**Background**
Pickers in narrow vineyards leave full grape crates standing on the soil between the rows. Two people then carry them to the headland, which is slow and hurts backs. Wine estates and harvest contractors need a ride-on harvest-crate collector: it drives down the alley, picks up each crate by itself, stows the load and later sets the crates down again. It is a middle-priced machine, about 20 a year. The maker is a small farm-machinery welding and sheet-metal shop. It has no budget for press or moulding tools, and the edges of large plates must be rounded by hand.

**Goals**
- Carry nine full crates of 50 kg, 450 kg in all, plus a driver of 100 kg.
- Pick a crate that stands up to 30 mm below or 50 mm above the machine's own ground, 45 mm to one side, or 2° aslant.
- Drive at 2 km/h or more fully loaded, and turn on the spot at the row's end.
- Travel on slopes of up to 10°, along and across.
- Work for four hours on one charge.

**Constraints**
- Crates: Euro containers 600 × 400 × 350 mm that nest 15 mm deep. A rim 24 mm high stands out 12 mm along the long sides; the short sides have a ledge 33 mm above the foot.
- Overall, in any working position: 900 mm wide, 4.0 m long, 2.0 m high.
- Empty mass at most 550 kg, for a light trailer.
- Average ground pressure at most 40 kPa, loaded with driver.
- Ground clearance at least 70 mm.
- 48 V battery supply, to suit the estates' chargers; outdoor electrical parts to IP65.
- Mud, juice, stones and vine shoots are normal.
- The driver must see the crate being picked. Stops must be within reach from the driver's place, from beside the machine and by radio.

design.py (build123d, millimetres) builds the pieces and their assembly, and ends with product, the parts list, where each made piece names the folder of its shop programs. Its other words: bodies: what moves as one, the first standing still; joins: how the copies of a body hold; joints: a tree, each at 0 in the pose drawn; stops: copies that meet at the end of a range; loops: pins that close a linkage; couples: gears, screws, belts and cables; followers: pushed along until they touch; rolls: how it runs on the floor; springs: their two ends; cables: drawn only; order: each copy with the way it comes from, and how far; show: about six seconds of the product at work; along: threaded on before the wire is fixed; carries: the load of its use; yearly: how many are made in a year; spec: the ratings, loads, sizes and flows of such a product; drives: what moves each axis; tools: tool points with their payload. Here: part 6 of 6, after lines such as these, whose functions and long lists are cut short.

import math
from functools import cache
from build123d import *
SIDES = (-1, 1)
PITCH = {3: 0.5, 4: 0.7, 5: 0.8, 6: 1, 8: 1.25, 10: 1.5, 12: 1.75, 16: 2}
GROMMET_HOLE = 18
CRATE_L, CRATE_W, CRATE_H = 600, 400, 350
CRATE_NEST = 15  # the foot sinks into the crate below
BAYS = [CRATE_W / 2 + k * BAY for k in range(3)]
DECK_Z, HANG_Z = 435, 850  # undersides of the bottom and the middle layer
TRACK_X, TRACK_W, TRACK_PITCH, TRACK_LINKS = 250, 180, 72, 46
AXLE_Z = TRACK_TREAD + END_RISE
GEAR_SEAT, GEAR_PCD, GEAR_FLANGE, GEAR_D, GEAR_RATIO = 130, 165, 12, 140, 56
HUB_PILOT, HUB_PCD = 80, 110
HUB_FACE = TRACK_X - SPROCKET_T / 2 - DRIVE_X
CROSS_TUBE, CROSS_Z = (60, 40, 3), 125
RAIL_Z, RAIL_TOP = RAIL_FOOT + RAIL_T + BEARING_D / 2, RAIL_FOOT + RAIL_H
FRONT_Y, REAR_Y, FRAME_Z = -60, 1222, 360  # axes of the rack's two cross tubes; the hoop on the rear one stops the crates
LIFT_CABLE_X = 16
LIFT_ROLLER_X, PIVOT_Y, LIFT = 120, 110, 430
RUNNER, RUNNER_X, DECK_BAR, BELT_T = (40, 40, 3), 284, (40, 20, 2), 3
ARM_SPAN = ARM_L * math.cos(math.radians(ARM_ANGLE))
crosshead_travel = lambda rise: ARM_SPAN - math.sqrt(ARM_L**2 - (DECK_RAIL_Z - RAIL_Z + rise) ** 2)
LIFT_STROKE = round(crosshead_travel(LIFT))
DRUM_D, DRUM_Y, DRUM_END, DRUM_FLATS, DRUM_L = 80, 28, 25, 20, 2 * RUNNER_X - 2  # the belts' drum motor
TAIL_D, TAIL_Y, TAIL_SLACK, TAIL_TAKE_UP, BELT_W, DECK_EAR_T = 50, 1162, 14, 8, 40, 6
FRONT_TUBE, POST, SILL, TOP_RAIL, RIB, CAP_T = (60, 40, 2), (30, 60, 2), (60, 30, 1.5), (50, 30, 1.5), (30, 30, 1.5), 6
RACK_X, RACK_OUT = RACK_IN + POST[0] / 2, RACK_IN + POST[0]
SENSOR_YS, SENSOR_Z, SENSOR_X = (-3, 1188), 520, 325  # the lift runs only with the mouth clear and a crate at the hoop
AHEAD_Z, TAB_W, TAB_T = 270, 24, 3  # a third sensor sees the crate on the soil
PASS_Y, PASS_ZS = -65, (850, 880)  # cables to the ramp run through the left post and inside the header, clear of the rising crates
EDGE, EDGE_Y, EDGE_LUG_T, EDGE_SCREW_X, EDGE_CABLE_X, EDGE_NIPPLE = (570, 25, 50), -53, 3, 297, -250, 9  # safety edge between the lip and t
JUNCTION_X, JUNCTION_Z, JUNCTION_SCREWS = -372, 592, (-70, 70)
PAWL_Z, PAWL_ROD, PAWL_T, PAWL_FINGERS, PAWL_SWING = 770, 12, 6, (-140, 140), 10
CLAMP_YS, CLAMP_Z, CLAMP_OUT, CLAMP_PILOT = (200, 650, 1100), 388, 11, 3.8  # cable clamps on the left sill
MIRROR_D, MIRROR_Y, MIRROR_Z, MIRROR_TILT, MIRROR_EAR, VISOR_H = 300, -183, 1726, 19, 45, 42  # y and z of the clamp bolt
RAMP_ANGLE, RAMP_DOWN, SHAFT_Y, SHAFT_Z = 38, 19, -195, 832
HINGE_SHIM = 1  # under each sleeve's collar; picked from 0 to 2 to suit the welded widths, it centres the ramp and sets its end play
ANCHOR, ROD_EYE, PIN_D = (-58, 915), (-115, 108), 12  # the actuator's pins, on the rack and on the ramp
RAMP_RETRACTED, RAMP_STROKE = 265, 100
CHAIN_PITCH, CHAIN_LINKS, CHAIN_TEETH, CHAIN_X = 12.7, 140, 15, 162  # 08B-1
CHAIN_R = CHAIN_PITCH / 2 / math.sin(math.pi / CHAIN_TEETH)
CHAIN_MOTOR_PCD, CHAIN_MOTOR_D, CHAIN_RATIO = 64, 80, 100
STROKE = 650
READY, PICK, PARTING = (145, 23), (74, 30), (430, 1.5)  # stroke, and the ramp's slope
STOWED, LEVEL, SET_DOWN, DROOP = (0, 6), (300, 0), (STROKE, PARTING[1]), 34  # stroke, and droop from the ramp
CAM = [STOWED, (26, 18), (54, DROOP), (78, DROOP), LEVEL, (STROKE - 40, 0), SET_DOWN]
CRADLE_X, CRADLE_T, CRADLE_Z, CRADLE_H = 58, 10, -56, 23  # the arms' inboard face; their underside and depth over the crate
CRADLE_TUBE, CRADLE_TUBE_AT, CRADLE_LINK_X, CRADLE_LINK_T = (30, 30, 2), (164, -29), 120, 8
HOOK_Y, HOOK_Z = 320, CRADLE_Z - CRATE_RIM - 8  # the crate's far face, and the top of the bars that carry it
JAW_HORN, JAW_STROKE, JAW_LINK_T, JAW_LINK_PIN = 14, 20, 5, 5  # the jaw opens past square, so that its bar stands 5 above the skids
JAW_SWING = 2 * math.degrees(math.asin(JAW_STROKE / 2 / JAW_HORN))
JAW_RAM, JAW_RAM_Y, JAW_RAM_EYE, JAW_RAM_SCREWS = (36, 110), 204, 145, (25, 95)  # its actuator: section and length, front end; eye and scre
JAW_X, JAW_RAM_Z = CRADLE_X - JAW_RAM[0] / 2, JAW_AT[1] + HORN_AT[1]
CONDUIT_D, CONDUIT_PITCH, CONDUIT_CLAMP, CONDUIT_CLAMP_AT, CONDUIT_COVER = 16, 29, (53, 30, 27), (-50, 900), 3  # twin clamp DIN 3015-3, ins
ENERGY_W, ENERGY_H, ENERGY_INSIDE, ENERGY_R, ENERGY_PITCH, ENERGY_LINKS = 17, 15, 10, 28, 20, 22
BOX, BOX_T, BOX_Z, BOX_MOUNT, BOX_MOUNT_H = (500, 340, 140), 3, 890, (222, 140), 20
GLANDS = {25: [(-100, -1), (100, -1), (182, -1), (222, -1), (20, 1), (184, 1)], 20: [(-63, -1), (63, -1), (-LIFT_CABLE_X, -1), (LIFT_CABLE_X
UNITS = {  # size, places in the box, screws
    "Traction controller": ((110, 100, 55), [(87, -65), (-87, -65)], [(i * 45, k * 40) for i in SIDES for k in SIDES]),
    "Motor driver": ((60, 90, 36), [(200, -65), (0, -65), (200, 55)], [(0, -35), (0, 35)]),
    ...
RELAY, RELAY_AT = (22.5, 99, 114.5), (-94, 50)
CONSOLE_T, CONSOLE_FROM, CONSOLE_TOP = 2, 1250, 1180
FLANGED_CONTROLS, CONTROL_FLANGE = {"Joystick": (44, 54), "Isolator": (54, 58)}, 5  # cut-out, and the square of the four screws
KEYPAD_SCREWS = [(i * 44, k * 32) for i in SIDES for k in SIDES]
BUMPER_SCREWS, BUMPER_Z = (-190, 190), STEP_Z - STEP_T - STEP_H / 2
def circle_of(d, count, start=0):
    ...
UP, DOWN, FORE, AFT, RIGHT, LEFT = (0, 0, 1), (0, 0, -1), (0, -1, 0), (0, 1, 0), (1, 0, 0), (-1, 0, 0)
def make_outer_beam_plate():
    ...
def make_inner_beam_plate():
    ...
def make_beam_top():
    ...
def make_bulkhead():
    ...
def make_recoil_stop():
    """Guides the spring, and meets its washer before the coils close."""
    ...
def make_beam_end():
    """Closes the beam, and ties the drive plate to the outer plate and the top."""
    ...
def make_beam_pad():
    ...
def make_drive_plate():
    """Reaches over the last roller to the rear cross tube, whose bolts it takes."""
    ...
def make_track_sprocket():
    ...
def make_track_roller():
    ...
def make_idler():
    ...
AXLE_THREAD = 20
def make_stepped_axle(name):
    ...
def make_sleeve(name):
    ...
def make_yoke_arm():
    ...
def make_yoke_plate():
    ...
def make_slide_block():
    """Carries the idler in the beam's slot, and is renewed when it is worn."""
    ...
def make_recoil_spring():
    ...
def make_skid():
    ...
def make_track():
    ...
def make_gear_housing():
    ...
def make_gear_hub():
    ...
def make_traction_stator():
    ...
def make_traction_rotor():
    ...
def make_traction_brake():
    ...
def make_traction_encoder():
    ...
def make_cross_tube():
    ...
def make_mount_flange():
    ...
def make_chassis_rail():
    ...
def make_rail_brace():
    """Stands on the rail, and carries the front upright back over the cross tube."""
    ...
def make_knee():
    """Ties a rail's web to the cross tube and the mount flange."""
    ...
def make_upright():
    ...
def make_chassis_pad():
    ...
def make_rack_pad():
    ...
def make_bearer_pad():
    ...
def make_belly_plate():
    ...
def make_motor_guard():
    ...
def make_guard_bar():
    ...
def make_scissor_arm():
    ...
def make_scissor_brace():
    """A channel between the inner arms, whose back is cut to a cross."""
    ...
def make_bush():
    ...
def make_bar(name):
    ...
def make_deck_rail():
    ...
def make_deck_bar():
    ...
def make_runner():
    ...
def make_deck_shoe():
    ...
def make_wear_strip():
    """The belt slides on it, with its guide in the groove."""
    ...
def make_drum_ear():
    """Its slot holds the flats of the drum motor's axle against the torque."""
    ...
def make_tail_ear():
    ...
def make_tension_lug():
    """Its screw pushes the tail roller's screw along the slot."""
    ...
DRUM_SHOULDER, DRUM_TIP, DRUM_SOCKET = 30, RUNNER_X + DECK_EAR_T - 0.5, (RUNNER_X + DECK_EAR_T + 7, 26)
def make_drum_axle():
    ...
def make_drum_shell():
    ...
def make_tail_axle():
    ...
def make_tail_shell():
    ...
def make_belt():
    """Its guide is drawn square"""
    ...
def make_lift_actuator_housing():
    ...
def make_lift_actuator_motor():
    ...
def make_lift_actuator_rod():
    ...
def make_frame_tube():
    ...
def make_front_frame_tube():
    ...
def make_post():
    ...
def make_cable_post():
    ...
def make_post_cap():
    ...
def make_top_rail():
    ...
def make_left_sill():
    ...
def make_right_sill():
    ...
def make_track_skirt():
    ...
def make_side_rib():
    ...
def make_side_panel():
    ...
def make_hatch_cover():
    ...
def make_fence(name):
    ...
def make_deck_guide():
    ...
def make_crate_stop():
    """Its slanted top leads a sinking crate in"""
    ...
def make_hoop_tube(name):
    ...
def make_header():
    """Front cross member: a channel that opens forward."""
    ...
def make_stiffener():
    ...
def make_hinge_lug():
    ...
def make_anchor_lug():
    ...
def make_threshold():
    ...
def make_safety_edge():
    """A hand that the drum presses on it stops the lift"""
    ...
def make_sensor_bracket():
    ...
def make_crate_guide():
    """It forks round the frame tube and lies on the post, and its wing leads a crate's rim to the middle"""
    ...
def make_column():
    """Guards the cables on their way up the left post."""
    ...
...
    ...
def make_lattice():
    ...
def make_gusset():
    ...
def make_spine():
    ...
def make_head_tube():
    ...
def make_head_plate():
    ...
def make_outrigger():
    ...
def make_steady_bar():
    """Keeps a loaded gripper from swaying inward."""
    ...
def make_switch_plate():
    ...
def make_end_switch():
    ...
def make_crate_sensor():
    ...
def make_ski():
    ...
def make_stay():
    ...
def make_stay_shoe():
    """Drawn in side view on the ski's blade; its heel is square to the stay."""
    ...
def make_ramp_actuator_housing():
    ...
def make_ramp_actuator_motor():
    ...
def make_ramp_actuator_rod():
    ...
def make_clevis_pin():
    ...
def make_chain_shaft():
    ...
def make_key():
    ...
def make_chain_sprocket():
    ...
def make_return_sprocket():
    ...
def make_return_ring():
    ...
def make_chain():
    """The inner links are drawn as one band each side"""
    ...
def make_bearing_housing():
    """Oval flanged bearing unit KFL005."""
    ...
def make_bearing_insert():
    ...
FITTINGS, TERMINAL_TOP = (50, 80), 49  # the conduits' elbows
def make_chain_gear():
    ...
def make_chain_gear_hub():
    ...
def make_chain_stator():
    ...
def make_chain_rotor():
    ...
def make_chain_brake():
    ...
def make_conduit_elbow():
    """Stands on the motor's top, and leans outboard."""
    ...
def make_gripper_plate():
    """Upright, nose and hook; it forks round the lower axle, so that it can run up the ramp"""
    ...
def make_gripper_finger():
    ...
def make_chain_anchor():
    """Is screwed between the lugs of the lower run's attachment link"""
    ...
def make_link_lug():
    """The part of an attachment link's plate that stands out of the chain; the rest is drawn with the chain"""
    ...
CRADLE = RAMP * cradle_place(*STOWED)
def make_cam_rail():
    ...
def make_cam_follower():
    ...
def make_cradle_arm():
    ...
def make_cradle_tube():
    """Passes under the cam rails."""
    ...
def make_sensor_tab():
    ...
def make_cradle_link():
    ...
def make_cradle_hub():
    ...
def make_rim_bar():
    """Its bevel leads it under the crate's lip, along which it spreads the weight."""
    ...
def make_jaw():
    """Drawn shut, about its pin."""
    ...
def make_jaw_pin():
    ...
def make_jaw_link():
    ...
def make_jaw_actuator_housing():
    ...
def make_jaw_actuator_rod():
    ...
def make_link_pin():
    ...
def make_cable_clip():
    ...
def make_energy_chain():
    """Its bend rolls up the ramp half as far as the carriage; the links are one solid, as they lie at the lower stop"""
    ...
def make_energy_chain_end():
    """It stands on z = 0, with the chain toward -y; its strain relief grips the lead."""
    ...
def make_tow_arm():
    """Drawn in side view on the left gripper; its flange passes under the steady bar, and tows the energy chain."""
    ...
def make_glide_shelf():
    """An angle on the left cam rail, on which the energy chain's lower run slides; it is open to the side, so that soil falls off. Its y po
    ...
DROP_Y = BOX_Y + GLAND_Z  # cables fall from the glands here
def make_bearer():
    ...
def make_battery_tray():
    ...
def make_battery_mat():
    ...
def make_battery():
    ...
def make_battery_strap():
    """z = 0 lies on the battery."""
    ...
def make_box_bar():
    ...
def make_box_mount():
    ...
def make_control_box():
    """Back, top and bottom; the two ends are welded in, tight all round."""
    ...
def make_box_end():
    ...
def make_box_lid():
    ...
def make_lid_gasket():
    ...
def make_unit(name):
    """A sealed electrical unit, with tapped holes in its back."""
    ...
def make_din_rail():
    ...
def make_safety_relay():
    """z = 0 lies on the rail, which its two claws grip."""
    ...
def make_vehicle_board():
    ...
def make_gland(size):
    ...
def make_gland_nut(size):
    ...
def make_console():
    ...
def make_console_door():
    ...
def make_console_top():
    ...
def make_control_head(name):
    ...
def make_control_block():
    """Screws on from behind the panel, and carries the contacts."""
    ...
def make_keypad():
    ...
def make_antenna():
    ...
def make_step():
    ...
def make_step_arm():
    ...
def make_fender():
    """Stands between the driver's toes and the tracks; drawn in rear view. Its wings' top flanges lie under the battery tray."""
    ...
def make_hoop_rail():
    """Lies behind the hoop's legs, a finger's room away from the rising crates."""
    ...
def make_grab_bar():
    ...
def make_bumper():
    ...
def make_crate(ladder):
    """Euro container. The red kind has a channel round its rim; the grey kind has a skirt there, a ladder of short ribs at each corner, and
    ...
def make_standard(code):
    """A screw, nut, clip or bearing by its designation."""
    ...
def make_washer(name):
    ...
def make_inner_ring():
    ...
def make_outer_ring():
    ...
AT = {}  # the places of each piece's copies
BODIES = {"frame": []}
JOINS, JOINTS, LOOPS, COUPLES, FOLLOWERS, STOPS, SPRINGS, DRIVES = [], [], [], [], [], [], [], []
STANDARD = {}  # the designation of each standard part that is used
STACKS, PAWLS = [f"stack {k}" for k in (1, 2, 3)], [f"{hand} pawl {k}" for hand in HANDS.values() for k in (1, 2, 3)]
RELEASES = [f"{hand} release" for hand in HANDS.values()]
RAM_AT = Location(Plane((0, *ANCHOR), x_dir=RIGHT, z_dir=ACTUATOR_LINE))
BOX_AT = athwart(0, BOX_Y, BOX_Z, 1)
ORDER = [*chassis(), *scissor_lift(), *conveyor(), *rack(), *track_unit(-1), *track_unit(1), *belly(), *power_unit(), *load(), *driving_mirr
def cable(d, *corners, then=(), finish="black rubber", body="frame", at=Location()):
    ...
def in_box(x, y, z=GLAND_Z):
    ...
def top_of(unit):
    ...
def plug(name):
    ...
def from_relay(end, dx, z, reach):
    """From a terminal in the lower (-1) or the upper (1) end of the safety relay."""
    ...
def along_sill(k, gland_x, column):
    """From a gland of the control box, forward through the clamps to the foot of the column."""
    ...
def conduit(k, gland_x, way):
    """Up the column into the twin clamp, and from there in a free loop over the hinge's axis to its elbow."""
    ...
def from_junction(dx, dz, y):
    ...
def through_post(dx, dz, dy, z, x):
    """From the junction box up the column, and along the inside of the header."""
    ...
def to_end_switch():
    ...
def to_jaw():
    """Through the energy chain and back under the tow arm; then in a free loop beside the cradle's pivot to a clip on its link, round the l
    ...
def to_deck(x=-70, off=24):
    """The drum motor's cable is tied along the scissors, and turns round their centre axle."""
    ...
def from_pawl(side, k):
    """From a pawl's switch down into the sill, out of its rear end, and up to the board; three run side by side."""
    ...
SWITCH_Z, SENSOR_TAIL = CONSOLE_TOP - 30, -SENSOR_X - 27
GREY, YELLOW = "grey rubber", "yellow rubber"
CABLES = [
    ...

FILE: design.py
    cable(4, *from_relay(1, -5, 68, 36), (RELAY_AT[0] - 5, 135.5, top_of("Radio receiver")), finish=YELLOW, at=BOX_AT),
    cable(4, *from_relay(1, 5, 82, 16), (-52, 115.5, 82), (-52, 52, 82), (-52, 52, top_of("Contactor")), finish=YELLOW, at=BOX_AT),
    cable(4, *from_relay(1, 5, 94, 34), (5, 133.5, 94), (50, 57, 94), (50, 57, top_of("Contactor")), finish=YELLOW, at=BOX_AT),
    cable(5, *from_relay(-1, -5, 72, 22), (plug("Safety relay")[0], -21.5, 72), (*plug("Safety relay"), 72), (*plug("Safety relay"), top_of("Vehicle board")), finish=GREY, at=BOX_AT),
    # Drives and sensors
    *[cable(d, in_box(side * x, -115), (-side * x, DROP_Y, AXLE_Z + 20), finish=finish) for side in SIDES for d, x, finish in ((16, 100, "orange rubber"), (10, 63, "black rubber"))],
    cable(12, in_box(-LIFT_CABLE_X, -110), (LIFT_CABLE_X, DROP_Y, CROSS_Z), (LIFT_CABLE_X, PIVOT_Y + 110, CROSS_Z)),
    conduit(1, 182, -1),
    conduit(2, 222, 1),
    cable(12, in_box(178, 22, top_of("Motor driver")), in_box(178, 22, 108), in_box(156, -62, 108), in_box(156, -62), in_box(156, -112), in_box(145, -148), *along_sill(0, 145, (JUNCTION_X - 10, -45)), *reversed(from_junction(-10, -30, -45))),
    cable(6, *from_junction(8, -30, -70), (JUNCTION_X + 8, -70, 318), (JUNCTION_X + 8, -18, 318), (-70, -18, 318), (-70, -18, RAIL_Z - 26), (-70, PIVOT_Y, RAIL_Z - 26), then=to_deck()),
    cable(4, *from_junction(-11, -14, SENSOR_YS[0]), (JUNCTION_X - 11, SENSOR_YS[0], SENSOR_Z), (SENSOR_TAIL, SENSOR_YS[0], SENSOR_Z)),
    cable(4, *from_junction(-11, -4, 30), *[(-RACK_OUT - CLAMP_OUT, y, CLAMP_Z + CLAMP_CABLES[3][1]) for y in (CLAMP_YS[0] - 40, CLAMP_YS[-1] + 20)],
          (SENSOR_TAIL - 18, SENSOR_YS[1] - 28, SENSOR_Z), (SENSOR_TAIL - 18, SENSOR_YS[1], SENSOR_Z), (SENSOR_TAIL, SENSOR_YS[1], SENSOR_Z)),
    cable(8, *through_post(-10, 10, 0, PASS_ZS[1], -190), then=[["ramp actuator", list((RAM_AT * Pos(-88, 0, 45)).position), RIGHT]]),
    to_end_switch(),
    to_jaw(),
    cable(4, (0, CRADLE_TUBE_AT[0] - 27, CRADLE_Z), (0, CRADLE_TUBE_AT[0] - 44, CRADLE_Z), (-JAW_X, CRADLE_TUBE_AT[0] - 44, JAW_RAM_Z - 12), (-JAW_X, JAW_RAM_Y, JAW_RAM_Z - 12), body="cradle", at=CRADLE),
    cable(4, *from_junction(0, -38, -76), (JUNCTION_X, -76, 310), (JUNCTION_X, -26, 310), (-55, -26, 310), (-25, -16, AHEAD_Z), (0, -16, AHEAD_Z), (0, FRONT_Y + 27, AHEAD_Z)),
    *[from_pawl(side, k) for side in SIDES for k in range(len(BAYS))],
]


if __name__ == "__main__":
    assembly = Compound(children=[
        *[at * make_cross_tube() for at in AT["Cross tube"]],  # Cross tube
        *[at * make_chassis_rail() for at in AT["Chassis rail"]],  # Chassis rail
        *[at * make_upright() for at in AT["Upright"]],  # Upright
        *[at * make_mount_flange() for at in AT["Mount flange"]],  # Mount flange
        *[at * make_knee() for at in AT["Knee"]],  # Knee
        *[at * make_rail_brace() for at in AT["Rail brace"]],  # Rail brace
        *[at * make_chassis_pad() for at in AT["Chassis pad"]],  # Chassis pad
        *[at * make_grommet(CROSS_TUBE[2]) for at in AT["Grommet 3"]],  # Grommet 3
        *[at * make_lift_actuator_housing() for at in AT["Lift actuator housing"]],  # Lift actuator housing
        *[at * make_lift_actuator_motor() for at in AT["Lift actuator motor"]],  # Lift actuator motor
        *[at * make_lift_actuator_rod() for at in AT["Lift actuator rod"]],  # Lift actuator rod
        *[at * make_stepped_axle("Base axle") for at in AT["Base axle"]],  # Base axle
        *[at * make_stepped_axle("Crosshead") for at in AT["Crosshead"]],  # Crosshead
        *[at * make_scissor_arm() for at in AT["Scissor arm"]],  # Scissor arm
        *[at * make_bush() for at in AT["Bush"]],  # Bush
        *[at * make_bar("Inner tie") for at in AT["Inner tie"]],  # Inner tie
        *[at * make_bar("Outer tie") for at in AT["Outer tie"]],  # Outer tie
        *[at * make_scissor_brace() for at in AT["Scissor brace"]],  # Scissor brace
        *[at * make_bar("Centre axle") for at in AT["Centre axle"]],  # Centre axle
        *[at * make_bar("Deck axle") for at in AT["Deck axle"]],  # Deck axle
        *[at * make_bar("Top axle") for at in AT["Top axle"]],  # Top axle
        *[at * make_sleeve("Base spacer") for at in AT["Base spacer"]],  # Base spacer
        *[at * make_sleeve("Crosshead spacer") for at in AT["Crosshead spacer"]],  # Crosshead spacer
        *[at * make_sleeve("Deck spacer") for at in AT["Deck spacer"]],  # Deck spacer
        *[at * make_sleeve("Roller spacer") for at in AT["Roller spacer"]],  # Roller spacer
        *[at * make_washer("Large washer") for at in AT["Large washer"]],  # Large washer
        *[at * make_washer("Heavy washer") for at in AT["Heavy washer"]],  # Heavy washer
        *[at * make_deck_rail() for at in AT["Deck rail"]],  # Deck rail
        *[at * make_deck_bar() for at in AT["Deck bar"]],  # Deck bar
        *[at * make_runner() for at in AT["Runner"]],  # Runner
        *[at * make_drum_ear() for at in AT["Drum ear"]],  # Drum ear
        *[at * make_tail_ear() for at in AT["Tail ear"]],  # Tail ear
        *[at * make_tension_lug() for at in AT["Tension lug"]],  # Tension lug
        *[at * make_wear_strip() for at in AT["Wear strip"]],  # Wear strip
        *[at * make_deck_shoe() for at in AT["Deck shoe"]],  # Deck shoe
        *[at * make_washer("Shim") for at in AT["Shim"]],  # Shim
        *[at * make_drum_axle() for at in AT["Drum axle"]],  # Drum axle
        *[at * make_drum_shell() for at in AT["Drum shell"]],  # Drum shell
        *[at * make_tail_axle() for at in AT["Tail axle"]],  # Tail axle
        *[at * make_tail_shell() for at in AT["Tail shell"]],  # Tail shell
        *[at * make_belt() for at in AT["Belt"]],  # Belt
        *[at * make_frame_tube() for at in AT["Frame tube"]],  # Frame tube
        *[at * make_front_frame_tube() for at in AT["Front frame tube"]],  # Front frame tube
        *[at * make_cable_post() for at in AT["Cable post"]],  # Cable post
        *[at * make_post() for at in AT["Post"]],  # Post
        *[at * make_post_cap() for at in AT["Post cap"]],  # Post cap
        *[at * make_mast_foot() for at in AT["Mast foot"]],  # Mast foot
        *[at * make_mast() for at in AT["Mast"]],  # Mast
        *[at * make_header() for at in AT["Header"]],  # Header
        *[at * make_rack_pad() for at in AT["Rack pad"]],  # Rack pad
        *[at * make_bearer_pad() for at in AT["Bearer pad"]],  # Bearer pad
        *[at * make_left_sill() for at in AT["Left sill"]],  # Left sill
        *[at * make_top_rail() for at in AT["Top rail"]],  # Top rail
        *[at * make_side_rib() for at in AT["Side rib"]],  # Side rib
        *[at * make_side_panel() for at in AT["Side panel"]],  # Side panel
        *[at * make_fence("Fence") for at in AT["Fence"]],  # Fence
        *[at * make_fence("End fence") for at in AT["End fence"]],  # End fence
        *[at * make_fence("Middle fence") for at in AT["Middle fence"]],  # Middle fence
        *[at * make_deck_guide() for at in AT["Deck guide"]],  # Deck guide
        *[at * make_crate_stop() for at in AT["Crate stop"]],  # Crate stop
        *[at * make_pawl_stop() for at in AT["Pawl stop"]],  # Pawl stop
        *[at * make_hoop_tube("Hoop leg") for at in AT["Hoop leg"]],  # Hoop leg
        *[at * make_hoop_tube("Hoop corner") for at in AT["Hoop corner"]],  # Hoop corner
        *[at * make_release_lug() for at in AT["Release lug"]],  # Release lug
        *[at * make_right_sill() for at in AT["Right sill"]],  # Right sill
        *[at * make_bearer() for at in AT["Bearer"]],  # Bearer
        *[at * make_battery_tray() for at in AT["Battery tray"]],  # Battery tray
        *[at * make_hinge_lug() for at in AT["Hinge lug"]],  # Hinge lug
        *[at * make_hoop_tube("Hoop top") for at in AT["Hoop top"]],  # Hoop top
        *[at * make_mirror_bracket() for at in AT["Mirror bracket"]],  # Mirror bracket
        *[at * make_stiffener() for at in AT["Stiffener"]],  # Stiffener
        *[at * make_anchor_lug() for at in AT["Anchor lug"]],  # Anchor lug
        *[at * make_column() for at in AT["Column"]],  # Column
        *[at * make_threshold() for at in AT["Threshold"]],  # Threshold
        *[at * make_sensor_bracket() for at in AT["Sensor bracket"]],  # Sensor bracket
        *[at * make_safety_edge() for at in AT["Safety edge"]],  # Safety edge
        *[at * make_crate_guide() for at in AT["Crate guide"]],  # Crate guide
        *[at * make_box_bar() for at in AT["Box bar"]],  # Box bar
        *[at * make_hoop_rail() for at in AT["Hoop rail"]],  # Hoop rail
        *[at * make_grab_bar() for at in AT["Grab bar"]],  # Grab bar
        *[at * make_guard_bar() for at in AT["Guard bar"]],  # Guard bar
        *[at * make_pawl_bar() for at in AT["Pawl bar"]],  # Pawl bar
        *[at * make_pawl_finger() for at in AT["Pawl finger"]],  # Pawl finger
        *[at * make_pawl_shelf() for at in AT["Pawl shelf"]],  # Pawl shelf
        *[at * make_pawl_spring() for at in AT["Pawl spring"]],  # Pawl spring
        *[at * make_pawl_switch() for at in AT["Pawl switch"]],  # Pawl switch
        *[at * make_grommet(SILL[2]) for at in AT["Grommet 1.5"]],  # Grommet 1.5
        *[at * make_track_skirt() for at in AT["Track skirt"]],  # Track skirt
        *[at * make_washer("Skirt washer") for at in AT["Skirt washer"]],  # Skirt washer
        *[at * make_hatch_cover() for at in AT["Hatch cover"]],  # Hatch cover
        *[at * make_pawl_rod() for at in AT["Pawl rod"]],  # Pawl rod
        *[at * make_release_lever() for at in AT["Release lever"]],  # Release lever
        *[at * make_star_knob() for at in AT["Star knob"]],  # Star knob
        *[at * make_washer("Spring pin") for at in AT["Spring pin"]],  # Spring pin
        *[at * make_washer("Long spring pin") for at in AT["Long spring pin"]],  # Long spring pin
        *[at * make_grommet(POST[2]) for at in AT["Grommet 2"]],  # Grommet 2
        *[at * make_junction_box() for at in AT["Junction box"]],  # Junction box
        *[at * make_crate_sensor() for at in AT["Crate sensor"]],  # Crate sensor
        *[at * make_cable_clamp() for at in AT["Cable clamp"]],  # Cable clamp
        *[at * make_inner_beam_plate() for at in AT["Inner beam plate"]],  # Inner beam plate
        *[at * make_outer_beam_plate() for at in AT["Outer beam plate"]],  # Outer beam plate
        *[at * make_bulkhead() for at in AT["Bulkhead"]],  # Bulkhead
        *[at * make_recoil_stop() for at in AT["Recoil stop"]],  # Recoil stop
        *[at * make_drive_plate() for at in AT["Drive plate"]],  # Drive plate
        *[at * make_beam_end() for at in AT["Beam end"]],  # Beam end
        *[at * make_beam_pad() for at in AT["Beam pad"]],  # Beam pad
        *[at * make_beam_top() for at in AT["Beam top"]],  # Beam top
        *[at * make_skid() for at in AT["Skid"]],  # Skid
        *[at * make_yoke_plate() for at in AT["Yoke plate"]],  # Yoke plate
        *[at * make_recoil_spring() for at in AT["Recoil spring"]],  # Recoil spring
        *[at * make_yoke_arm() for at in AT["Yoke arm"]],  # Yoke arm
        *[at * make_washer("Spring washer") for at in AT["Spring washer"]],  # Spring washer
        *[at * make_idler() for at in AT["Idler"]],  # Idler
        *[at * make_stepped_axle("Idler axle") for at in AT["Idler axle"]],  # Idler axle
        *[at * make_inner_ring() for at in AT["Bearing inner ring"]],  # Bearing inner ring
        *[at * make_outer_ring() for at in AT["Bearing outer ring"]],  # Bearing outer ring
        *[at * make_sleeve("Wheel spacer") for at in AT["Wheel spacer"]],  # Wheel spacer
        *[at * make_slide_block() for at in AT["Slide block"]],  # Slide block
        *[at * make_track_roller() for at in AT["Track roller"]],  # Track roller
        *[at * make_stepped_axle("Roller axle") for at in AT["Roller axle"]],  # Roller axle
        *[at * make_gear_housing() for at in AT["Gear housing"]],  # Gear housing
        *[at * make_traction_stator() for at in AT["Traction stator"]],  # Traction stator
        *[at * make_traction_brake() for at in AT["Traction brake"]],  # Traction brake
        *[at * make_traction_encoder() for at in AT["Traction encoder"]],  # Traction encoder
        *[at * make_gear_hub() for at in AT["Gear hub"]],  # Gear hub
        *[at * make_traction_rotor() for at in AT["Traction rotor"]],  # Traction rotor
        *[at * make_track_sprocket() for at in AT["Track sprocket"]],  # Track sprocket
        *[at * make_track() for at in AT["Track"]],  # Track
        *[at * make_belly_plate() for at in AT["Belly plate"]],  # Belly plate
        *[at * make_motor_guard() for at in AT["Motor guard"]],  # Motor guard
        *[at * make_control_box() for at in AT["Control box"]],  # Control box
        *[at * make_box_lid() for at in AT["Box lid"]],  # Box lid
        *[at * make_vehicle_board() for at in AT["Vehicle board"]],  # Vehicle board
        *[at * make_lid_gasket() for at in AT["Lid gasket"]],  # Lid gasket
        *[at * make_battery_mat() for at in AT["Battery mat"]],  # Battery mat
        *[at * make_box_end() for at in AT["Box end"]],  # Box end
        *[at * make_din_rail() for at in AT["DIN rail"]],  # DIN rail
        *[at * make_safety_relay() for at in AT["Safety relay"]],  # Safety relay
        *[at * make_gland(25) for at in AT["Gland M25"]],  # Gland M25
        *[at * make_gland_nut(25) for at in AT["Gland nut M25"]],  # Gland nut M25
        *[at * make_gland(20) for at in AT["Gland M20"]],  # Gland M20
        *[at * make_gland(20) for at in AT["Triple gland"]],  # Triple gland
        *[at * make_gland_nut(20) for at in AT["Gland nut M20"]],  # Gland nut M20
        *[at * make_unit("Traction controller") for at in AT["Traction controller"]],  # Traction controller
        *[at * make_unit("Motor driver") for at in AT["Motor driver"]],  # Motor driver
        *[at * make_unit("Contactor") for at in AT["Contactor"]],  # Contactor
        *[at * make_unit("Fuse holder") for at in AT["Fuse holder"]],  # Fuse holder
        *[at * make_unit("Bus bar") for at in AT["Bus bar"]],  # Bus bar
        *[at * make_unit("Fuse block") for at in AT["Fuse block"]],  # Fuse block
        *[at * make_unit("Converter") for at in AT["Converter"]],  # Converter
        *[at * make_unit("Radio receiver") for at in AT["Radio receiver"]],  # Radio receiver
        *[at * make_console() for at in AT["Console"]],  # Console
        *[at * make_console_top() for at in AT["Console top"]],  # Console top
        *[at * make_step() for at in AT["Step"]],  # Step
        *[at * make_box_mount() for at in AT["Box mount"]],  # Box mount
        *[at * make_battery() for at in AT["Battery"]],  # Battery
        *[at * make_battery_strap() for at in AT["Battery strap"]],  # Battery strap
        *[at * make_step_arm() for at in AT["Step arm"]],  # Step arm
        *[at * make_fender() for at in AT["Fender"]],  # Fender
        *[at * make_bumper() for at in AT["Bumper"]],  # Bumper
        *[at * make_control_head("Stop button") for at in AT["Stop button"]],  # Stop button
        *[at * make_control_block() for at in AT["Stop button block"]],  # Stop button block
        *[at * make_control_head("Charge socket") for at in AT["Charge socket"]],  # Charge socket
        *[at * make_control_block() for at in AT["Charge socket block"]],  # Charge socket block
        *[at * make_control_head("Joystick") for at in AT["Joystick"]],  # Joystick
        *[at * make_control_head("Key switch") for at in AT["Key switch"]],  # Key switch
        *[at * make_control_block() for at in AT["Key switch block"]],  # Key switch block
        *[at * make_control_head("Reset button") for at in AT["Reset button"]],  # Reset button
        *[at * make_control_block() for at in AT["Reset button block"]],  # Reset button block
        *[at * make_keypad() for at in AT["Keypad"]],  # Keypad
        *[at * make_antenna() for at in AT["Antenna"]],  # Antenna
        *[at * make_control_head("Isolator") for at in AT["Isolator"]],  # Isolator
        *[at * make_console_door() for at in AT["Console door"]],  # Console door
        *[at * make_crate(True) for at in AT["Dark crate"]],  # Dark crate
        *[at * make_crate(True) for at in AT["Grey crate"]],  # Grey crate
        *[at * make_crate(False) for at in AT["Red crate"]],  # Red crate
        *[at * make_mirror_housing() for at in AT["Mirror housing"]],  # Mirror housing
        *[at * make_mirror_glass() for at in AT["Mirror glass"]],  # Mirror glass
        *[at * make_lattice() for at in AT["Lattice"]],  # Lattice
        *[at * make_sleeve("Toe tube") for at in AT["Toe tube"]],  # Toe tube
        *[at * make_spine() for at in AT["Spine"]],  # Spine
        *[at * make_head_tube() for at in AT["Head tube"]],  # Head tube
        *[at * make_stay() for at in AT["Stay"]],  # Stay

        *[at * make_stay_shoe() for at in AT["Stay shoe"]],  # Stay shoe
        *[at * make_outrigger() for at in AT["Outrigger"]],  # Outrigger
        *[at * make_head_plate() for at in AT["Head plate"]],  # Head plate
        *[at * make_gusset() for at in AT["Gusset"]],  # Gusset
        *[at * make_steady_bar() for at in AT["Steady bar"]],  # Steady bar
        *[at * make_cam_rail() for at in AT["Cam rail"]],  # Cam rail
        *[at * make_switch_plate() for at in AT["Switch plate"]],  # Switch plate
        *[at * make_end_switch() for at in AT["End switch"]],  # End switch
        *[at * make_ski() for at in AT["Ski"]],  # Ski
        *[at * make_bar("Toe axle") for at in AT["Toe axle"]],  # Toe axle
        *[at * make_return_sprocket() for at in AT["Return sprocket"]],  # Return sprocket
        *[at * make_return_ring() for at in AT["Return ring"]],  # Return ring
        *[at * make_sleeve("Toe spacer") for at in AT["Toe spacer"]],  # Toe spacer
        *[at * make_cable_clip() for at in AT["Cable clip"]],  # Cable clip
        *[at * make_clip_tab() for at in AT["Clip tab"]],  # Clip tab
        *[at * make_conduit_clamp() for at in AT["Conduit clamp"]],  # Conduit clamp
        *[at * make_energy_chain() for at in AT["Energy chain"]],  # Energy chain
        *[at * make_energy_chain_end() for at in AT["Energy chain end"]],  # Energy chain end
        *[at * make_tow_arm() for at in AT["Tow arm"]],  # Tow arm
        *[at * make_glide_shelf() for at in AT["Glide shelf"]],  # Glide shelf
        *[at * make_gripper_plate() for at in AT["Gripper plate"]],  # Gripper plate
        *[at * make_gripper_finger() for at in AT["Gripper finger"]],  # Gripper finger
        *[at * make_sleeve("Anchor spacer") for at in AT["Anchor spacer"]],  # Anchor spacer
        *[at * make_sleeve("Gripper spacer") for at in AT["Gripper spacer"]],  # Gripper spacer
        *[at * make_sleeve("Tie spacer") for at in AT["Tie spacer"]],  # Tie spacer
        *[at * make_chain_anchor() for at in AT["Chain anchor"]],  # Chain anchor
        *[at * make_washer("Roller shim") for at in AT["Roller shim"]],  # Roller shim
        *[at * make_cradle_tube() for at in AT["Cradle tube"]],  # Cradle tube
        *[at * make_cradle_arm() for at in AT["Cradle arm"]],  # Cradle arm
        *[at * make_cradle_link() for at in AT["Cradle link"]],  # Cradle link
        *[at * make_cradle_hub() for at in AT["Cradle hub"]],  # Cradle hub
        *[at * make_cam_follower() for at in AT["Cam follower"]],  # Cam follower
        *[at * make_rim_bar() for at in AT["Rim bar"]],  # Rim bar
        *[at * make_sensor_tab() for at in AT["Sensor tab"]],  # Sensor tab
        *[at * make_crate_sensor() for at in AT["Rim sensor"]],  # Rim sensor
        *[at * make_jaw_pin() for at in AT["Jaw pin"]],  # Jaw pin
        *[at * make_jaw_actuator_housing() for at in AT["Jaw actuator housing"]],  # Jaw actuator housing
        *[at * make_jaw_actuator_rod() for at in AT["Jaw actuator rod"]],  # Jaw actuator rod
        *[at * make_jaw() for at in AT["Jaw"]],  # Jaw
        *[at * make_sleeve("Jaw spacer") for at in AT["Jaw spacer"]],  # Jaw spacer
        *[at * make_jaw_link() for at in AT["Jaw link"]],  # Jaw link
        *[at * make_link_pin() for at in AT["Link pin"]],  # Link pin
        *[at * make_sleeve("Pivot sleeve") for at in AT["Pivot sleeve"]],  # Pivot sleeve
        *[at * make_washer("Pivot washer") for at in AT["Pivot washer"]],  # Pivot washer
        *[at * make_chain_shaft() for at in AT["Chain shaft"]],  # Chain shaft
        *[at * make_chain_sprocket() for at in AT["Chain sprocket"]],  # Chain sprocket
        *[at * make_key() for at in AT["Key"]],  # Key
        *[at * make_chain_gear() for at in AT["Chain gear"]],  # Chain gear
        *[at * make_chain_stator() for at in AT["Chain stator"]],  # Chain stator
        *[at * make_chain_brake() for at in AT["Chain brake"]],  # Chain brake
        *[at * make_chain_gear_hub() for at in AT["Chain gear hub"]],  # Chain gear hub
        *[at * make_chain_rotor() for at in AT["Chain rotor"]],  # Chain rotor
        *[at * make_conduit_elbow() for at in AT["Conduit elbow"]],  # Conduit elbow
        *[at * make_rail_buffer() for at in AT["Rail buffer"]],  # Rail buffer
        *[at * make_motor_cheek() for at in AT["Motor cheek"]],  # Motor cheek
        *[at * make_guide_flat() for at in AT["Guide flat"]],  # Guide flat
        *[at * make_hanger_arm() for at in AT["Hanger arm"]],  # Hanger arm
        *[at * make_bearing_cheek() for at in AT["Bearing cheek"]],  # Bearing cheek
        *[at * make_chain() for at in AT["Chain"]],  # Chain
        *[at * make_bearing_housing() for at in AT["Bearing housing"]],  # Bearing housing
        *[at * make_bearing_insert() for at in AT["Bearing insert"]],  # Bearing insert
        *[at * make_link_lug() for at in AT["Link lug"]],  # Link lug
        *[at * make_ramp_actuator_housing() for at in AT["Ramp actuator housing"]],  # Ramp actuator housing
        *[at * make_ramp_actuator_rod() for at in AT["Ramp actuator rod"]],  # Ramp actuator rod
        *[at * make_hood() for at in AT["Hood"]],  # Hood
        *[at * make_ramp_actuator_motor() for at in AT["Ramp actuator motor"]],  # Ramp actuator motor
        *[at * make_clevis_pin() for at in AT["Clevis pin"]],  # Clevis pin
        *[at * make_hinge_sleeve() for at in AT["Hinge sleeve"]],  # Hinge sleeve
        *[at * make_washer("Hinge shim") for at in AT["Hinge shim"]],  # Hinge shim
        *[at * make_standard("ISO4017 M10x20") for at in AT["Bolt M10x20"]],  # Bolt M10x20
        *[at * make_standard("ISO4017 M10x25") for at in AT["Bolt M10x25"]],  # Bolt M10x25
        *[at * make_standard("ISO4017 M10x35") for at in AT["Bolt M10x35"]],  # Bolt M10x35
        *[at * make_standard("ISO4017 M12x25") for at in AT["Bolt M12x25"]],  # Bolt M12x25
        *[at * make_standard("ISO4017 M12x50") for at in AT["Bolt M12x50"]],  # Bolt M12x50
        *[at * make_standard("ISO4017 M4x5") for at in AT["Bolt M4x5"]],  # Bolt M4x5
        *[at * make_standard("ISO4017 M5x16") for at in AT["Bolt M5x16"]],  # Bolt M5x16
        *[at * make_standard("ISO4017 M6x12") for at in AT["Bolt M6x12"]],  # Bolt M6x12
        *[at * make_standard("ISO4017 M6x40") for at in AT["Bolt M6x40"]],  # Bolt M6x40
        *[at * make_standard("ISO4017 M6x45") for at in AT["Bolt M6x45"]],  # Bolt M6x45
        *[at * make_standard("ISO4017 M6x50") for at in AT["Bolt M6x50"]],  # Bolt M6x50
        *[at * make_standard("ISO4017 M8x12") for at in AT["Bolt M8x12"]],  # Bolt M8x12
        *[at * make_standard("ISO4017 M8x20") for at in AT["Bolt M8x20"]],  # Bolt M8x20
        *[at * make_standard("ISO4017 M8x25") for at in AT["Bolt M8x25"]],  # Bolt M8x25
        *[at * make_standard("ISO4017 M8x30") for at in AT["Bolt M8x30"]],  # Bolt M8x30
        *[at * make_standard("ISO4017 M8x90") for at in AT["Bolt M8x90"]],  # Bolt M8x90
        *[at * make_standard("ISO7380 M6x12") for at in AT["Button screw M6x12"]],  # Button screw M6x12
        *[at * make_standard("ISO7380 M6x16") for at in AT["Button screw M6x16"]],  # Button screw M6x16
        *[at * make_standard("ISO7380 M6x8") for at in AT["Button screw M6x8"]],  # Button screw M6x8
        *[at * make_standard("ISO7380 M8x16") for at in AT["Button screw M8x16"]],  # Button screw M8x16
        *[at * make_standard("ISO7380 M8x20") for at in AT["Button screw M8x20"]],  # Button screw M8x20
        *[at * make_standard("ISO7380 M8x45") for at in AT["Button screw M8x45"]],  # Button screw M8x45
        *[at * make_standard("ISO4762 M10x20") for at in AT["Cap screw M10x20"]],  # Cap screw M10x20
        *[at * make_standard("ISO4762 M10x25") for at in AT["Cap screw M10x25"]],  # Cap screw M10x25
        *[at * make_standard("ISO4762 M10x30") for at in AT["Cap screw M10x30"]],  # Cap screw M10x30
        *[at * make_standard("ISO4762 M4x25") for at in AT["Cap screw M4x25"]],  # Cap screw M4x25
        *[at * make_standard("ISO4762 M8x25") for at in AT["Cap screw M8x25"]],  # Cap screw M8x25
        *[at * make_standard("CLINCH M6") for at in AT["Clinch nut M6"]],  # Clinch nut M6
        *[at * make_standard("ISO10642 M5x20") for at in AT["Countersunk screw M5x20"]],  # Countersunk screw M5x20
        *[at * make_standard("ISO10642 M5x25") for at in AT["Countersunk screw M5x25"]],  # Countersunk screw M5x25
        *[at * make_standard("ISO10642 M6x60") for at in AT["Countersunk screw M6x60"]],  # Countersunk screw M6x60
        *[at * make_standard("DIN6799 10") for at in AT["E-clip 10"]],  # E-clip 10
        *[at * make_standard("DIN6799 4") for at in AT["E-clip 4"]],  # E-clip 4
        *[at * make_standard("ISO10511 M10") for at in AT["Lock nut M10"]],  # Lock nut M10
        *[at * make_standard("ISO10511 M12") for at in AT["Lock nut M12"]],  # Lock nut M12
        *[at * make_standard("ISO10511 M3") for at in AT["Lock nut M3"]],  # Lock nut M3
        *[at * make_standard("ISO10511 M4") for at in AT["Lock nut M4"]],  # Lock nut M4
        *[at * make_standard("ISO10511 M5") for at in AT["Lock nut M5"]],  # Lock nut M5
        *[at * make_standard("ISO10511 M6") for at in AT["Lock nut M6"]],  # Lock nut M6
        *[at * make_standard("ISO10511 M8") for at in AT["Lock nut M8"]],  # Lock nut M8
        *[at * make_standard("ISO4032 M10") for at in AT["Nut M10"]],  # Nut M10
        *[at * make_standard("ISO4032 M16") for at in AT["Nut M16"]],  # Nut M16
        *[at * make_standard("ISO7045 M3x12") for at in AT["Pan screw M3x12"]],  # Pan screw M3x12
        *[at * make_standard("ISO7045 M3x6") for at in AT["Pan screw M3x6"]],  # Pan screw M3x6
        *[at * make_standard("ISO7045 M5x10") for at in AT["Pan screw M5x10"]],  # Pan screw M5x10
        *[at * make_standard("ISO7045 M5x12") for at in AT["Pan screw M5x12"]],  # Pan screw M5x12
        *[at * make_standard("ISO7045 M5x16") for at in AT["Pan screw M5x16"]],  # Pan screw M5x16
        *[at * make_standard("ISO7045 M5x8") for at in AT["Pan screw M5x8"]],  # Pan screw M5x8
        *[at * make_standard("BEARING 608") for at in AT["Roller 608"]],  # Roller 608
        *[at * make_standard("BEARING 6204") for at in AT["Roller 6204"]],  # Roller 6204
        *[at * make_standard("ISO4026 M5x5") for at in AT["Set screw M5x5"]],  # Set screw M5x5
        *[at * make_standard("ISO4026 M6x10") for at in AT["Set screw M6x10"]],  # Set screw M6x10
        *[at * make_standard("ISO4026 M8x10") for at in AT["Set screw M8x10"]],  # Set screw M8x10
        *[at * make_standard("STANDOFF M3x10") for at in AT["Standoff M3x10"]],  # Standoff M3x10
        *[at * make_standard("TAPPING 2.9x9.5") for at in AT["Tapping screw 2.9x9.5"]],  # Tapping screw 2.9x9.5
        *[at * make_standard("TAPPING 4.8x13") for at in AT["Tapping screw 4.8x13"]],  # Tapping screw 4.8x13
        *[at * make_standard("ISO4035 M10x1") for at in AT["Thin nut M10x1"]],  # Thin nut M10x1
        *[at * make_standard("ISO4035 M12x1") for at in AT["Thin nut M12x1"]],  # Thin nut M12x1
        *[at * make_standard("ISO4035 M16") for at in AT["Thin nut M16"]],  # Thin nut M16
        *[at * make_standard("ISO4035 M6") for at in AT["Thin nut M6"]],  # Thin nut M6
        *[at * make_standard("ROD M10x80") for at in AT["Threaded rod M10x80"]],  # Threaded rod M10x80
        *[at * make_standard("ROD M16x360") for at in AT["Threaded rod M16x360"]],  # Threaded rod M16x360
    ])


# ======== Materials, finishes and bought units

MILD, STRUCTURAL, C45, ALUMINIUM = "mild steel S235", "structural steel S355", "steel C45", "aluminium 5052-H32"
PALE, HOOD_GREY, NEAR_BLACK, DARK, BLUE_GREY, ZINC = "#cfd2d8 paint", "#58585d paint", "#222226 paint", "#34363a paint", "#6f7f9f paint", "zinc steel"
MADE = [  # material, finish, pieces
    (STRUCTURAL, DARK, ["Outer beam plate", "Inner beam plate", "Beam top", "Bulkhead", "Recoil stop", "Beam end", "Beam pad", "Drive plate", "Yoke arm", "Yoke plate",
                        "Cross tube", "Mount flange", "Knee", "Rail brace", "Upright", "Chassis pad", "Scissor arm", "Chassis rail", "Deck rail"]),
    (STRUCTURAL, NEAR_BLACK, ["Guide flat", "Cradle arm", "Cradle tube", "Cradle link", "Cradle hub", "Rim bar", "Jaw", "Jaw link", "Sensor tab"]),
    (MILD, DARK, ["Scissor brace", "Deck bar", "Runner", "Drum ear", "Tail ear", "Tension lug", "Battery strap", "Step", "Step arm"]),
    ("wear steel 450 HB", DARK, ["Track sprocket"]),
    ("ductile iron", DARK, ["Idler"]),
    (C45, ZINC, ["Track roller", "Roller axle", "Idler axle", "Hinge sleeve", "Chain shaft", "Centre axle", "Deck axle", "Top axle", "Toe axle", "Jaw pin"]),
    (MILD, ZINC, ["Wheel spacer", "Base spacer", "Deck spacer", "Crosshead spacer", "Roller spacer", "Toe spacer", "Gripper spacer", "Anchor spacer", "Tie spacer", "Jaw spacer", "Pivot sleeve",
                  "Inner tie", "Outer tie", "Gripper finger", "Chain anchor"]),
    (STRUCTURAL, ZINC, ["Gripper plate", "Hanger arm", "Pawl rod", "Release lever", "Spring washer"]),
    ("alloy steel 42CrMo4", ZINC, ["Base axle", "Crosshead"]),
    ("spring steel", "blackened steel", ["Recoil spring"]),
    ("stainless spring steel 301", "stainless steel", ["Pawl spring"]),
    (STRUCTURAL, PALE, ["Mast", "Mast foot", "Grab bar", "Cam rail", "Crate guide"]),
    ("HDPE", "black plastic", ["Skid", "Wear strip", "Deck shoe"]),
    ("phosphor bronze", "bronze", ["Slide block"]),
    (ALUMINIUM, "aluminium", ["Belly plate", "Motor guard", "Fender", "Control box", "Box end", "Box lid"]),
    (MILD, PALE, ["Frame tube", "Rack pad", "Bearer pad", "Post", "Cable post", "Post cap", "Fence", "Left sill", "Right sill", "Top rail", "Side rib", "Side panel", "Hoop leg", "Hoop corner", "Hoop top", "Header", "Stiffener", "Hinge lug", "Anchor lug",
                  "Threshold", "Column", "Box bar", "Bearer", "Guard bar", "Battery tray", "Pawl finger", "Pawl bar", "Pawl shelf", "Release lug", "Hoop rail", "Mirror bracket",
                  "Front frame tube", "Sensor bracket", "End fence", "Middle fence", "Deck guide", "Crate stop", "Pawl stop", "Hatch cover",
                  "Lattice", "Toe tube", "Spine", "Head tube", "Head plate", "Gusset", "Outrigger", "Steady bar", "Switch plate", "Stay", "Stay shoe", "Ski"]),
    (MILD, NEAR_BLACK, ["Motor cheek", "Bearing cheek"]),
    (MILD, HOOD_GREY, ["Hood"]),
    (ALUMINIUM, BLUE_GREY, ["Console", "Console top", "Console door"]),
    ("rubber EPDM", "black rubber", ["Battery mat", "Track skirt"]),
    ("foam", "black rubber", ["Lid gasket"]),
    ("FR4", "green plastic", ["Vehicle board"]),
    (MILD, ZINC, ["Tow arm"]),
    (ALUMINIUM, "aluminium", ["Glide shelf"]),
    (MILD, PALE, ["Clip tab"]),
]


def bought(name, material, finish, grams, *threads, **more):
    return {"bought": name, "material": material, "finish": finish, "grams": grams, **({"threads": list(threads)} if threads else {}), **more}


def thread(d, start, way, length, male=False, pitch=None):
    return {"male": male, "d": d, "pitch": pitch or PITCH[d], "from": list(start), "to": list(Vector(start) + Vector(way) * length)}


TRACTION = f"brushless motor 48 V 2 kW IP65 with planetary gearbox {GEAR_RATIO}:1, 300 Nm, spring brake 4 Nm and encoder"
CHAIN_DRIVE = f"brushless motor 48 V 350 W IP65 with planetary gearbox {CHAIN_RATIO}:1, 95 Nm, slip clutch, spring brake and Hall sensors"
LIFT_DRIVE = f"ball screw actuator 48 V 750 W IP65 25 kN, stroke {LIFT_STROKE}, with brake and encoder"
RAMP_DRIVE = f"self-locking linear actuator 48 V 150 W IP65 8 kN, stroke {RAMP_STROKE}, with potentiometer and end switches"
JAW_DRIVE = f"self-locking linear actuator 24 V 15 W IP66 250 N, stroke {JAW_STROKE}, with built-in driver, inputs for out and in, end switches and shut signal"
BELT_DRIVE = f"lagged drum motor {DRUM_D} x {DRUM_L}, 48 V 120 W IP66, 35 Nm, reversible, with K6 grooves, brake, encoder and built-in CAN driver"
TAIL_ROLLER = f"conveyor roller {TAIL_D} x {DRUM_L} with K6 grooves and sealed ball bearings"
MIRROR, RETURN, FLANGED = f"convex mirror {MIRROR_D} with visor", "idler sprocket 08B-1, 15 teeth, with ball bearing", "flanged bearing unit KFL005"
ENERGY_CHAIN = f"energy chain {ENERGY_INSIDE} x {ENERGY_INSIDE} inside, R{ENERGY_R}, {ENERGY_LINKS} links of {ENERGY_PITCH}, travel {STROKE}, with end brackets and strain relief"
CRATE = f"Euro container {CRATE_L} x {CRATE_W} x {CRATE_H}"
BLACK_PLASTIC, BLACK_RUBBER, STEEL = ("PA6", "black plastic"), ("rubber", "black rubber"), ("steel", ZINC)
UNIT_NAMES = {
    "Traction controller": ("brushless motor controller 48 V 80 A with CAN and brake output", 900),
    "Motor driver": ("motor driver 48 V 25 A with input fuse, CAN and brake output", 260),
    "Contactor": ("contactor 48 V 200 A, coil 24 V, with precharge resistor", 420),
    "Fuse holder": ("fuse holder with fuse 150 A and a tap with fuse 5 A", 170),
    "Fuse block": ("fuse block 58 V 200 A with negative bus; fuses 2 x 80 A, 2 x 25 A and 15 A", 350),
    "Bus bar": ("covered bus bar 200 A", 180),
    "Converter": ("DC converter 48 V to 24 V 150 W with input fuse", 450),
    "Radio receiver": ("radio remote set 868 MHz: receiver 24 V with CAN, stop output and antenna socket, and hand transmitter with stop button", 90),
}
CONTROL_NAMES = {
    "Joystick": ("two-axis joystick 24 V IP65 with dead man's switch and CAN", "black plastic", 220),
    "Stop button": ("emergency stop button 22 mm IP65, two break contacts", "red plastic", 45),
    "Key switch": ("key switch 22 mm, 24 V IP65, three make contacts", "chrome", 50),
    "Reset button": ("push button 22 mm, 24 V IP65, one make contact", "blue plastic", 25),
    "Charge socket": ("charging socket 22 mm, 48 V 30 A IP67, with cap", "black plastic", 40),
    "Isolator": ("battery isolator switch 48 V 200 A IP65 with studs M10", "red plastic", 180),
}
BOUGHT = {
    "Track": bought(f"rubber track {TRACK_W} x {TRACK_PITCH} x {TRACK_LINKS}", *BLACK_RUBBER, 22000),
    "Gear housing": bought(TRACTION, "steel", DARK, 5000),
    "Gear hub": bought(TRACTION, *STEEL, 3500, *[thread(10, (x, y, HUB_FACE), DOWN, 17) for x, y in circle_of(HUB_PCD, 6)]),
    "Traction stator": bought(TRACTION, "steel", DARK, 6000),
    "Traction rotor": bought(TRACTION, *STEEL, 2000),
    "Traction brake": bought(TRACTION, *STEEL, 1600),
    "Traction encoder": bought(TRACTION, *BLACK_PLASTIC, 150),
    "Bearing inner ring": {"bought": "BEARING 6204"},
    "Bearing outer ring": {"bought": "BEARING 6204"},
    "Shim": bought("shim washer 10.5 x 30 x 1", *STEEL, 5),
    "Large washer": bought("washer ISO 7093 M10", *STEEL, 12),
    "Heavy washer": bought("washer DIN 7349 M10", *STEEL, 13),
    "Pivot washer": bought("washer ISO 7093 M8", *STEEL, 6),
    "Skirt washer": bought("washer ISO 7093 M5", *STEEL, 1.5),
    "Roller shim": bought("shim DIN 988 8 x 14 x 0.5", *STEEL, 0.4),
    "Hinge shim": bought(f"shim DIN 988 20 x 28 x {HINGE_SHIM}, A2", "stainless steel 304", "stainless steel", 2.3),
    "Spring pin": bought("spring pin ISO 8752 3 x 20", *STEEL, 1),
    "Long spring pin": bought("spring pin ISO 8752 5 x 70", *STEEL, 7),
    "Star knob": bought("star knob 40, M8x16 stud, DIN 6336", *BLACK_PLASTIC, 29, thread(8, (0, 0, 0), DOWN, 16, True)),
    "Crate sensor": bought("photoelectric switch M12, 24 V IP67, with background suppression", "brass", "chrome", 25, thread(12, (0, 0, 18), DOWN, 45, True, 1)),
    "Rim sensor": bought("laser photoelectric switch M12, 24 V IP67, with background suppression", "brass", "chrome", 25, thread(12, (0, 0, 18), DOWN, 45, True, 1)),
    "Pawl switch": bought("flat inductive switch 28 x 17 x 6, 24 V IP67, PNP, range 3", *BLACK_PLASTIC, 12),
    "Safety edge": bought(f"safety edge {EDGE[1]} x {EDGE[2]} on its rail, two-channel, IP67", *BLACK_RUBBER, 480),
    "Bush": bought("flanged plain bush 20 x 23 x 11.5, steel-backed PTFE", *STEEL, 11),
    "Lift actuator housing": bought(LIFT_DRIVE, "aluminium", "aluminium", 6500, thread(8, (0, 27, 0), FORE, 9.5)),
    "Lift actuator motor": bought(LIFT_DRIVE, "steel", NEAR_BLACK, 3200),
    "Lift actuator rod": bought(LIFT_DRIVE, "steel", "chrome", 1900, thread(8, (0, 27, ARM_SPAN), FORE, 9.5)),
    "Drum axle": bought(BELT_DRIVE, *STEEL, 4200, thread(10, (0, 0, DRUM_TIP), DOWN, AXLE_THREAD)),
    "Drum shell": bought(BELT_DRIVE, "steel", "black rubber", 3000),
    "Tail axle": bought(TAIL_ROLLER, *STEEL, 1350, *[thread(10, (0, 0, side * RUNNER_X), (0, 0, -side), AXLE_THREAD) for side in SIDES]),
    "Tail shell": bought(TAIL_ROLLER, *STEEL, 1100),
    "Belt": bought(f"conveyor belt {BELT_W} x {BELT_T} with fabric back, V-guide K6 and hinged fastener", *BLACK_RUBBER, 350),
    "Junction box": bought("junction box IP66 with terminals", "PA6", "#55585c plastic", 260, *[thread(6, (0, z, 0), UP, 12) for z in JUNCTION_SCREWS]),
    "Cable clamp": bought("cable clamp for five cables", *BLACK_PLASTIC, 16),
    **{f"Grommet {wall}": bought(f"rubber grommet 12 x {GROMMET_HOLE} x {wall}", *BLACK_RUBBER, 2) for wall in (CROSS_TUBE[2], POST[2], SILL[2])},
    "Mirror housing": bought(MIRROR, "PP", "#1f6f8c plastic", 520),
    "Mirror glass": bought(MIRROR, "acrylic", "chrome", 260),
    "Rail buffer": bought("rubber buffer 20 x 13.5 with stud M6", *BLACK_RUBBER, 12, thread(6, (0, 0, 0), DOWN, 15, True)),
    "End switch": bought("inductive switch M12, 24 V IP67", "brass", "chrome", 25, thread(12, (0, 0, 18), DOWN, 45, True, 1)),
    "Ramp actuator housing": bought(RAMP_DRIVE, "aluminium", "aluminium", 1500),
    "Ramp actuator motor": bought(RAMP_DRIVE, "steel", NEAR_BLACK, 800),
    "Ramp actuator rod": bought(RAMP_DRIVE, "steel", "chrome", 500),
    "Clevis pin": bought(f"clevis pin {PIN_D} x 66 with groove", *STEEL, 66),
    "Link pin": bought(f"clevis pin {JAW_LINK_PIN} x 18 with groove", *STEEL, 3),
    "Cam follower": bought("sealed cam follower KR26", *STEEL, 60, thread(10, (0, 0, -9), DOWN, 14, True, 1)),
    "Jaw actuator housing": bought(JAW_DRIVE, "aluminium", NEAR_BLACK, 330, *[thread(5, (-JAW_RAM[0] / 2, y, 0), RIGHT, 8) for y in JAW_RAM_SCREWS]),
    "Jaw actuator rod": bought(JAW_DRIVE, "steel", "chrome", 55),
    "Cable clip": bought("cable clip 5", *BLACK_PLASTIC, 1),
    "Conduit clamp": bought(f"twin clamp DIN 3015-3 for two conduits {CONDUIT_D}, with cover plate", *BLACK_PLASTIC, 55),
    "Energy chain": bought(ENERGY_CHAIN, "PA6-GF30", "black plastic", 45),
    "Energy chain end": bought(ENERGY_CHAIN, "PA6-GF30", "black plastic", 3),
    "Link lug": bought("plate of attachment link 08B-1 M2", "steel", "blackened steel", 3),
    "Key": bought("parallel key DIN 6885 A 8 x 7 x 25", *STEEL, 10),
    "Chain sprocket": bought("sprocket 08B-1, 15 teeth, bore 25 with keyway", "steel", "blackened steel", 290, thread(6, (-22.5, 0, 15), RIGHT, 10)),
    "Return sprocket": bought(RETURN, "steel", "blackened steel", 140),
    "Return ring": bought(RETURN, *STEEL, 48),
    "Chain": bought(f"roller chain 08B-1, {CHAIN_LINKS} links", "steel", "blackened steel", 1230),
    "Bearing housing": bought(FLANGED, "zinc", "zinc", 160),
    "Bearing insert": bought(FLANGED, *STEEL, 67, thread(5, (16, 0, 19), LEFT, 3.5)),
    "Chain gear": bought(CHAIN_DRIVE, "steel", NEAR_BLACK, 1100, *[thread(6, (x, y, 0), UP, 12) for x, y in MOTOR_SCREWS]),
    "Chain gear hub": bought(CHAIN_DRIVE, *STEEL, 500),
    "Chain stator": bought(CHAIN_DRIVE, "steel", NEAR_BLACK, 1100, *[thread(12, (TERMINAL_TOP, 0, z), LEFT, 7, pitch=1.5) for z in FITTINGS]),
    "Chain rotor": bought(CHAIN_DRIVE, *STEEL, 450),
    "Chain brake": bought(CHAIN_DRIVE, "steel", NEAR_BLACK, 550),
    "Conduit elbow": bought("conduit elbow M12 x 1.5 for conduit 16", "brass", "chrome", 60, thread(12, (0, 0, 0), DOWN, 6, True, 1.5)),
    "Battery": bought("lithium iron phosphate battery 48 V 100 Ah IP65 with protection board, thermistor and terminal fuse 250 A", "ABS", "#2a2a2c plastic", 42000),
    "Safety relay": bought("two-channel safety relay 24 V with monitored reset, two instant outputs and two delayed by 0.5 s, 22.5 wide", "PA6", "#d8b21c plastic", 200),
    "DIN rail": bought("slotted top-hat rail EN 60715, 35 x 7.5 x 52", *STEEL, 18),
    "Box mount": bought("rubber mount 30 x 20, stud and insert M8", *BLACK_RUBBER, 45, thread(8, (0, 0, 0), DOWN, 20, True), thread(8, (0, 0, BOX_MOUNT_H), DOWN, 10)),
    "Bumper": bought("safety edge 34 x 45, two-channel, IP65", *BLACK_RUBBER, 600, *[thread(6, (x, 0, 0), UP, 12) for x in BUMPER_SCREWS]),
    "Keypad": bought("keypad with 12 keys, 24 V IP67, CAN", *BLACK_PLASTIC, 170, *[thread(5, (x, y, 0), UP, 10) for x, y in KEYPAD_SCREWS]),
    "Antenna": bought("stub antenna 868 MHz IP67, with stud M12 and coaxial lead", *BLACK_PLASTIC, 45, thread(12, (0, 0, 0), DOWN, 14, True, 1)),
    **{name: bought(title, "aluminium", "#2a2a2c plastic", grams, *[thread(5, (x, y, 0), UP, 10) for x, y in UNITS[name][2]]) for name, (title, grams) in UNIT_NAMES.items()},
    **{f"Gland M{size}": bought(f"cable gland M{size} x 1.5", *BLACK_PLASTIC, size - 8, thread(size, (0, 0, 0), DOWN, 9, True, 1.5)) for size in GLANDS},
    "Triple gland": bought("multiple-entry gland M20 x 1.5, with a seal for three leads of 3", *BLACK_PLASTIC, 14, thread(20, (0, 0, 0), DOWN, 9, True, 1.5)),
    **{f"Gland nut M{size}": bought(f"gland lock nut M{size} x 1.5", *BLACK_PLASTIC, 2, thread(size, (0, 0, 0), UP, 4, pitch=1.5)) for size in GLANDS},
    **{name: bought(title, "PA6", finish, grams, *[thread(22, (0, 0, -CONSOLE_T), DOWN, 11, True, 1)] * (name not in FLANGED_CONTROLS)) for name, (title, finish, grams) in CONTROL_NAMES.items()},
    **{f"{name} block": bought(f"sealed contact block IP65 for {title}", *BLACK_PLASTIC, 60, thread(22, (0, 0, 0), UP, 12, pitch=1)) for name, (title, *_) in CONTROL_NAMES.items() if name not in FLANGED_CONTROLS},
    **{name: bought(CRATE, "HDPE", finish, 3000, prop=True) for name, finish in (("Red crate", "#a5443f plastic"), ("Grey crate", "#596170 plastic"), ("Dark crate", "#33363d plastic"))},
}

PICK_UP = HANG_Z - DECK_Z - CRATE_H + CRATE_NEST  # the rise at which the bottom layer takes the weight of the others


def picking(stroke, slope, seconds, **more):
    """The carriage at a stroke and the ramp at a slope."""
    return {"move": {"ramp": slope - RAMP_ANGLE, "chain": stroke / math.radians(CHAIN_R), **more}, "seconds": seconds}


def stacking(rise, pawls, seconds):
    return {"move": {"lift": crosshead_travel(rise), **dict.fromkeys(STACKS, rise - PICK_UP + 5), **dict.fromkeys(PAWLS + RELEASES, pawls)}, "seconds": seconds, "steady": True}


product = {
    "name": "Tracked harvest-crate collector",
    "yearly": 20,
    "pieces": {
        **{name: {"folder": name.lower().replace(" ", "_"), "material": material, "finish": finish} for material, finish, names in MADE for name in names},
        **BOUGHT,
        **{name: {"bought": code} for name, code in STANDARD.items()},
    },
    "bodies": BODIES,
    "joins": JOINS,
    "joints": JOINTS,
    "loops": LOOPS,
    "couples": COUPLES,
    "followers": FOLLOWERS,
    "stops": STOPS,
    "springs": SPRINGS,
    "drives": DRIVES,
    "tools": [{"on": "Cradle arm-1", "at": list((CRADLE * Pos(0, HOOK_Y + CRATE_W / 2, CRADLE_Z - CRATE_H / 2)).position), "payload_kg": 50}, {"on": "Deck bar-2", "at": [0, BAYS[1], DECK_Z], "payload_kg": 450}],
    "carries": [{"on": ["Step-1"], "newtons": 1000}],
    "rolls": {"along": FORE, "wheels": [["left track", "Track sprocket-1"], ["right track", "Track sprocket-2"]]},
    "cables": CABLES,
    "order": ORDER,
    "show": [
        picking(0, READY[1], 0.4, roll=200),
        picking(*READY, 0.6, roll=500, jaw=JAW_SWING),
        picking(*PICK, 0.4, roll=472),
        picking(*PICK, 0.3, roll=440, jaw=0),
        picking(*READY, 0.4),
        picking(*LEVEL, 0.6),
        picking(*LEVEL, 0.2, jaw=JAW_SWING),
        picking(*CAM[-2], 0.5),
        picking(*SET_DOWN, 0.2),
        picking(*CAM[-2], 0.2, conveyor=90),
        picking(*LEVEL, 0.4, conveyor=250),
        stacking(PICK_UP - 2, 0, 0.4),
        stacking(PICK_UP + 2, PAWL_SWING, 0.2),
        *[stacking(rise, PAWL_SWING, 0.3) for rise in (160, 245, 335, LIFT - 1)],
        picking(0, READY[1], 0.6, **dict.fromkeys(PAWLS + RELEASES, 0)),
        picking(0, RAMP_ANGLE, 0.4, jaw=0),
    ],
    "spec": {"grams": 400000, "volts": 48, "ip": 65},  # the mass is an estimate, without crates
}
